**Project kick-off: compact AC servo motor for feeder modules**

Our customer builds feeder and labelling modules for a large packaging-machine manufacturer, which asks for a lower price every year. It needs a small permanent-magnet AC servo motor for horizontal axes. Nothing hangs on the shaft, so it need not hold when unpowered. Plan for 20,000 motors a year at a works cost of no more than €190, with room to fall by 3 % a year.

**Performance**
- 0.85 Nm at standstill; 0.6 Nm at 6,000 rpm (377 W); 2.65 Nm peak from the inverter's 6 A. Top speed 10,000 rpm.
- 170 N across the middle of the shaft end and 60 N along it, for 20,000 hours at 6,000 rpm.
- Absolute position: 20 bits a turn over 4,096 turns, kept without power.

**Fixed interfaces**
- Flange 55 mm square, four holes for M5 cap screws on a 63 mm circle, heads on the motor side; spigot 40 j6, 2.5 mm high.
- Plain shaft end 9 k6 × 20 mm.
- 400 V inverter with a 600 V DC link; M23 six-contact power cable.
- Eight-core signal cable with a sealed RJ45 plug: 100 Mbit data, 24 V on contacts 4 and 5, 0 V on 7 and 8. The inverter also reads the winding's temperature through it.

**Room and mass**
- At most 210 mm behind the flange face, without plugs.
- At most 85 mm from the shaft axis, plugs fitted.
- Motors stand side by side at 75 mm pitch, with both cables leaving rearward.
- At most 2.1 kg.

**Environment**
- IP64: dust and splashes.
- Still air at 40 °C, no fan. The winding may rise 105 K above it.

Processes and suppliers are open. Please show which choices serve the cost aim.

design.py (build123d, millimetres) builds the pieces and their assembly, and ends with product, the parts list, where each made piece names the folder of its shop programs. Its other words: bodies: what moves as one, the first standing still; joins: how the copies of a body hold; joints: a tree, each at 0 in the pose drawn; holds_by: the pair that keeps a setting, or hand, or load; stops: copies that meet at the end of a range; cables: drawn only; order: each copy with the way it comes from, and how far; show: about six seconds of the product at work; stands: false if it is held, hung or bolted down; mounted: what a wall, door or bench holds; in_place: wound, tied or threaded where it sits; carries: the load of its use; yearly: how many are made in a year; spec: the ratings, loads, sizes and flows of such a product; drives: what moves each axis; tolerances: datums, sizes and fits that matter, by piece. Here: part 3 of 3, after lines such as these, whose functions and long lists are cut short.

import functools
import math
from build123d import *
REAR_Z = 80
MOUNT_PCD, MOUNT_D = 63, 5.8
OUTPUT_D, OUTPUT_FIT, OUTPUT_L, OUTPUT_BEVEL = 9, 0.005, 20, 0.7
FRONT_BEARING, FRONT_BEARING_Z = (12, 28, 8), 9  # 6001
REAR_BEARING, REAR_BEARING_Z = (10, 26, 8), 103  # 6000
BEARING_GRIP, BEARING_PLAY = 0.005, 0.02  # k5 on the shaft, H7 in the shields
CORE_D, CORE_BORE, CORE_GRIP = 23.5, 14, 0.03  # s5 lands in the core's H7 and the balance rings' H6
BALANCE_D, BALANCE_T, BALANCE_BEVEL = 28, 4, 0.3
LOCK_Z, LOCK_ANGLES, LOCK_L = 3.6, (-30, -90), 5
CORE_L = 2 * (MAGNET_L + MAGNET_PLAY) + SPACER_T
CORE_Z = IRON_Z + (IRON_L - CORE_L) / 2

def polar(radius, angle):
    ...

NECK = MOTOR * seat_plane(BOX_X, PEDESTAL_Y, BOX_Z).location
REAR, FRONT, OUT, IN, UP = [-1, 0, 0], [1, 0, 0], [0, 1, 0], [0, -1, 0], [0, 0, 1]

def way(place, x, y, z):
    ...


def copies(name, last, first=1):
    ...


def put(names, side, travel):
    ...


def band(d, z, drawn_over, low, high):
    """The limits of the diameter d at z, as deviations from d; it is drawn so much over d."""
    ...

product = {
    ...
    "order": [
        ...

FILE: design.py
        {"group": "box", "steps": [
            {"put": ["Interface board-1"]}, put("Signal jack-1", OUT, 10), put(["Encoder socket-1", "Sensor socket-1"], IN, 10),
            {"put": ["Encoder plug-2", "Sensor plug-1"], "path": [[3.2, 0, 0], [0, -15, 0]]}, put("@lid", IN, 15), put(copies("Board screw", 4), OUT, 25),
            put("Box gasket-1", OUT, 30), put("Box body-1", OUT, 35), put(copies("Lid screw", 3), IN, 20)]},
        {"put": ["Front shield-1"]}, put("Dowel-1", REAR, 10), put("Wave spring-1", REAR, 30), put("@stator", REAR, 20),
        put("@rear shield", REAR, 120), put(copies("Tie screw", 4), REAR, 110), put("Shaft seal-1", FRONT, 30),  # centres guide the rotor in
        put("Encoder housing-1", REAR, 50), put(copies("Housing screw", 2), REAR, 50), put("Sensor coupler-1", IN, 5),
        put("Neck flange-1", OUT, 50), put(copies("Neck screw", 4), OUT, 50), put("@box", OUT, 60),  # its leads drop into the empty housing
        *[put(f"Lock screw-{k}", way(NECK, *polar(1, angle), 0), 40) for k, angle in enumerate(LOCK_ANGLES, 1)], put("Sensor plug-2", REAR, 15),
        put("@encoder", REAR, 45), put("Encoder screw-1", REAR, 40), put(copies("Coupling screw", 4, 3), REAR, 50), put("Encoder plug-1", REAR, 10),
        put("@cover", REAR, 45), put(copies("Cover screw", 4), REAR, 45),
        put("Port plug-1", IN, 10), put(["Motor label-1", "Box label-1"], UP, 10),
    ],
    "show": [
        {"move": {"shaft": 90}, "seconds": 0.7}, {"move": {"shaft": -180}, "seconds": 0.8},
        {"move": {"shaft": 540, "swivel": 10}, "seconds": 1.5}, {"move": {"shaft": 1080, "swivel": 0}, "seconds": 1.5},
        {"move": {"shaft": 2520}, "seconds": 1.5, "steady": True},
    ],
    "tolerances": {
        "Shaft": {"features": [
            band(OUTPUT_D, -OUTPUT_L / 2, OUTPUT_FIT, 0.001, 0.01),  # k6
            band(FRONT_BEARING[0], FRONT_BEARING_Z + FRONT_BEARING[2] / 2, BEARING_GRIP, 0.001, 0.009),  # k5
            band(REAR_BEARING[0], REAR_BEARING_Z + REAR_BEARING[2] / 2, BEARING_GRIP, 0.001, 0.007),  # k5
            *[band(CORE_BORE, z, CORE_GRIP, 0.028, 0.036) for z in (CORE_Z, CORE_Z + CORE_L)]]},  # s5
        "Rotor core": {"features": [{"at": [CORE_BORE / 2, 0, CORE_L / 2], "size": "H7"}]},
        "Balance ring": {"features": [{"at": [CORE_BORE / 2, 0, BALANCE_T / 2], "size": "H6"}]},
        "Front shield": {"features": [band(FRONT_BEARING[1], FRONT_BEARING_Z + FRONT_BEARING[2] / 2, BEARING_PLAY, 0, 0.021)]},  # H7
        "Rear shield": {"features": [band(REAR_BEARING[1], REAR_BEARING_Z - REAR_Z + REAR_BEARING[2] / 2, BEARING_PLAY, 0, 0.021)]},  # H7
    },
    "carries": [{"on": ["Shaft-1"], "newtons": 170}],
    "stands": False,
    "mounted": ["Front shield-1"],
    "spec": {"grams": 1800, "volts": 400, "watts": 377, "ip": 64,
             "mates": [["Front shield-1", f"PCD {MOUNT_PCD}"]],
             "loads": [{"joint": "shaft", "newton_metres": 2.65}]},
}
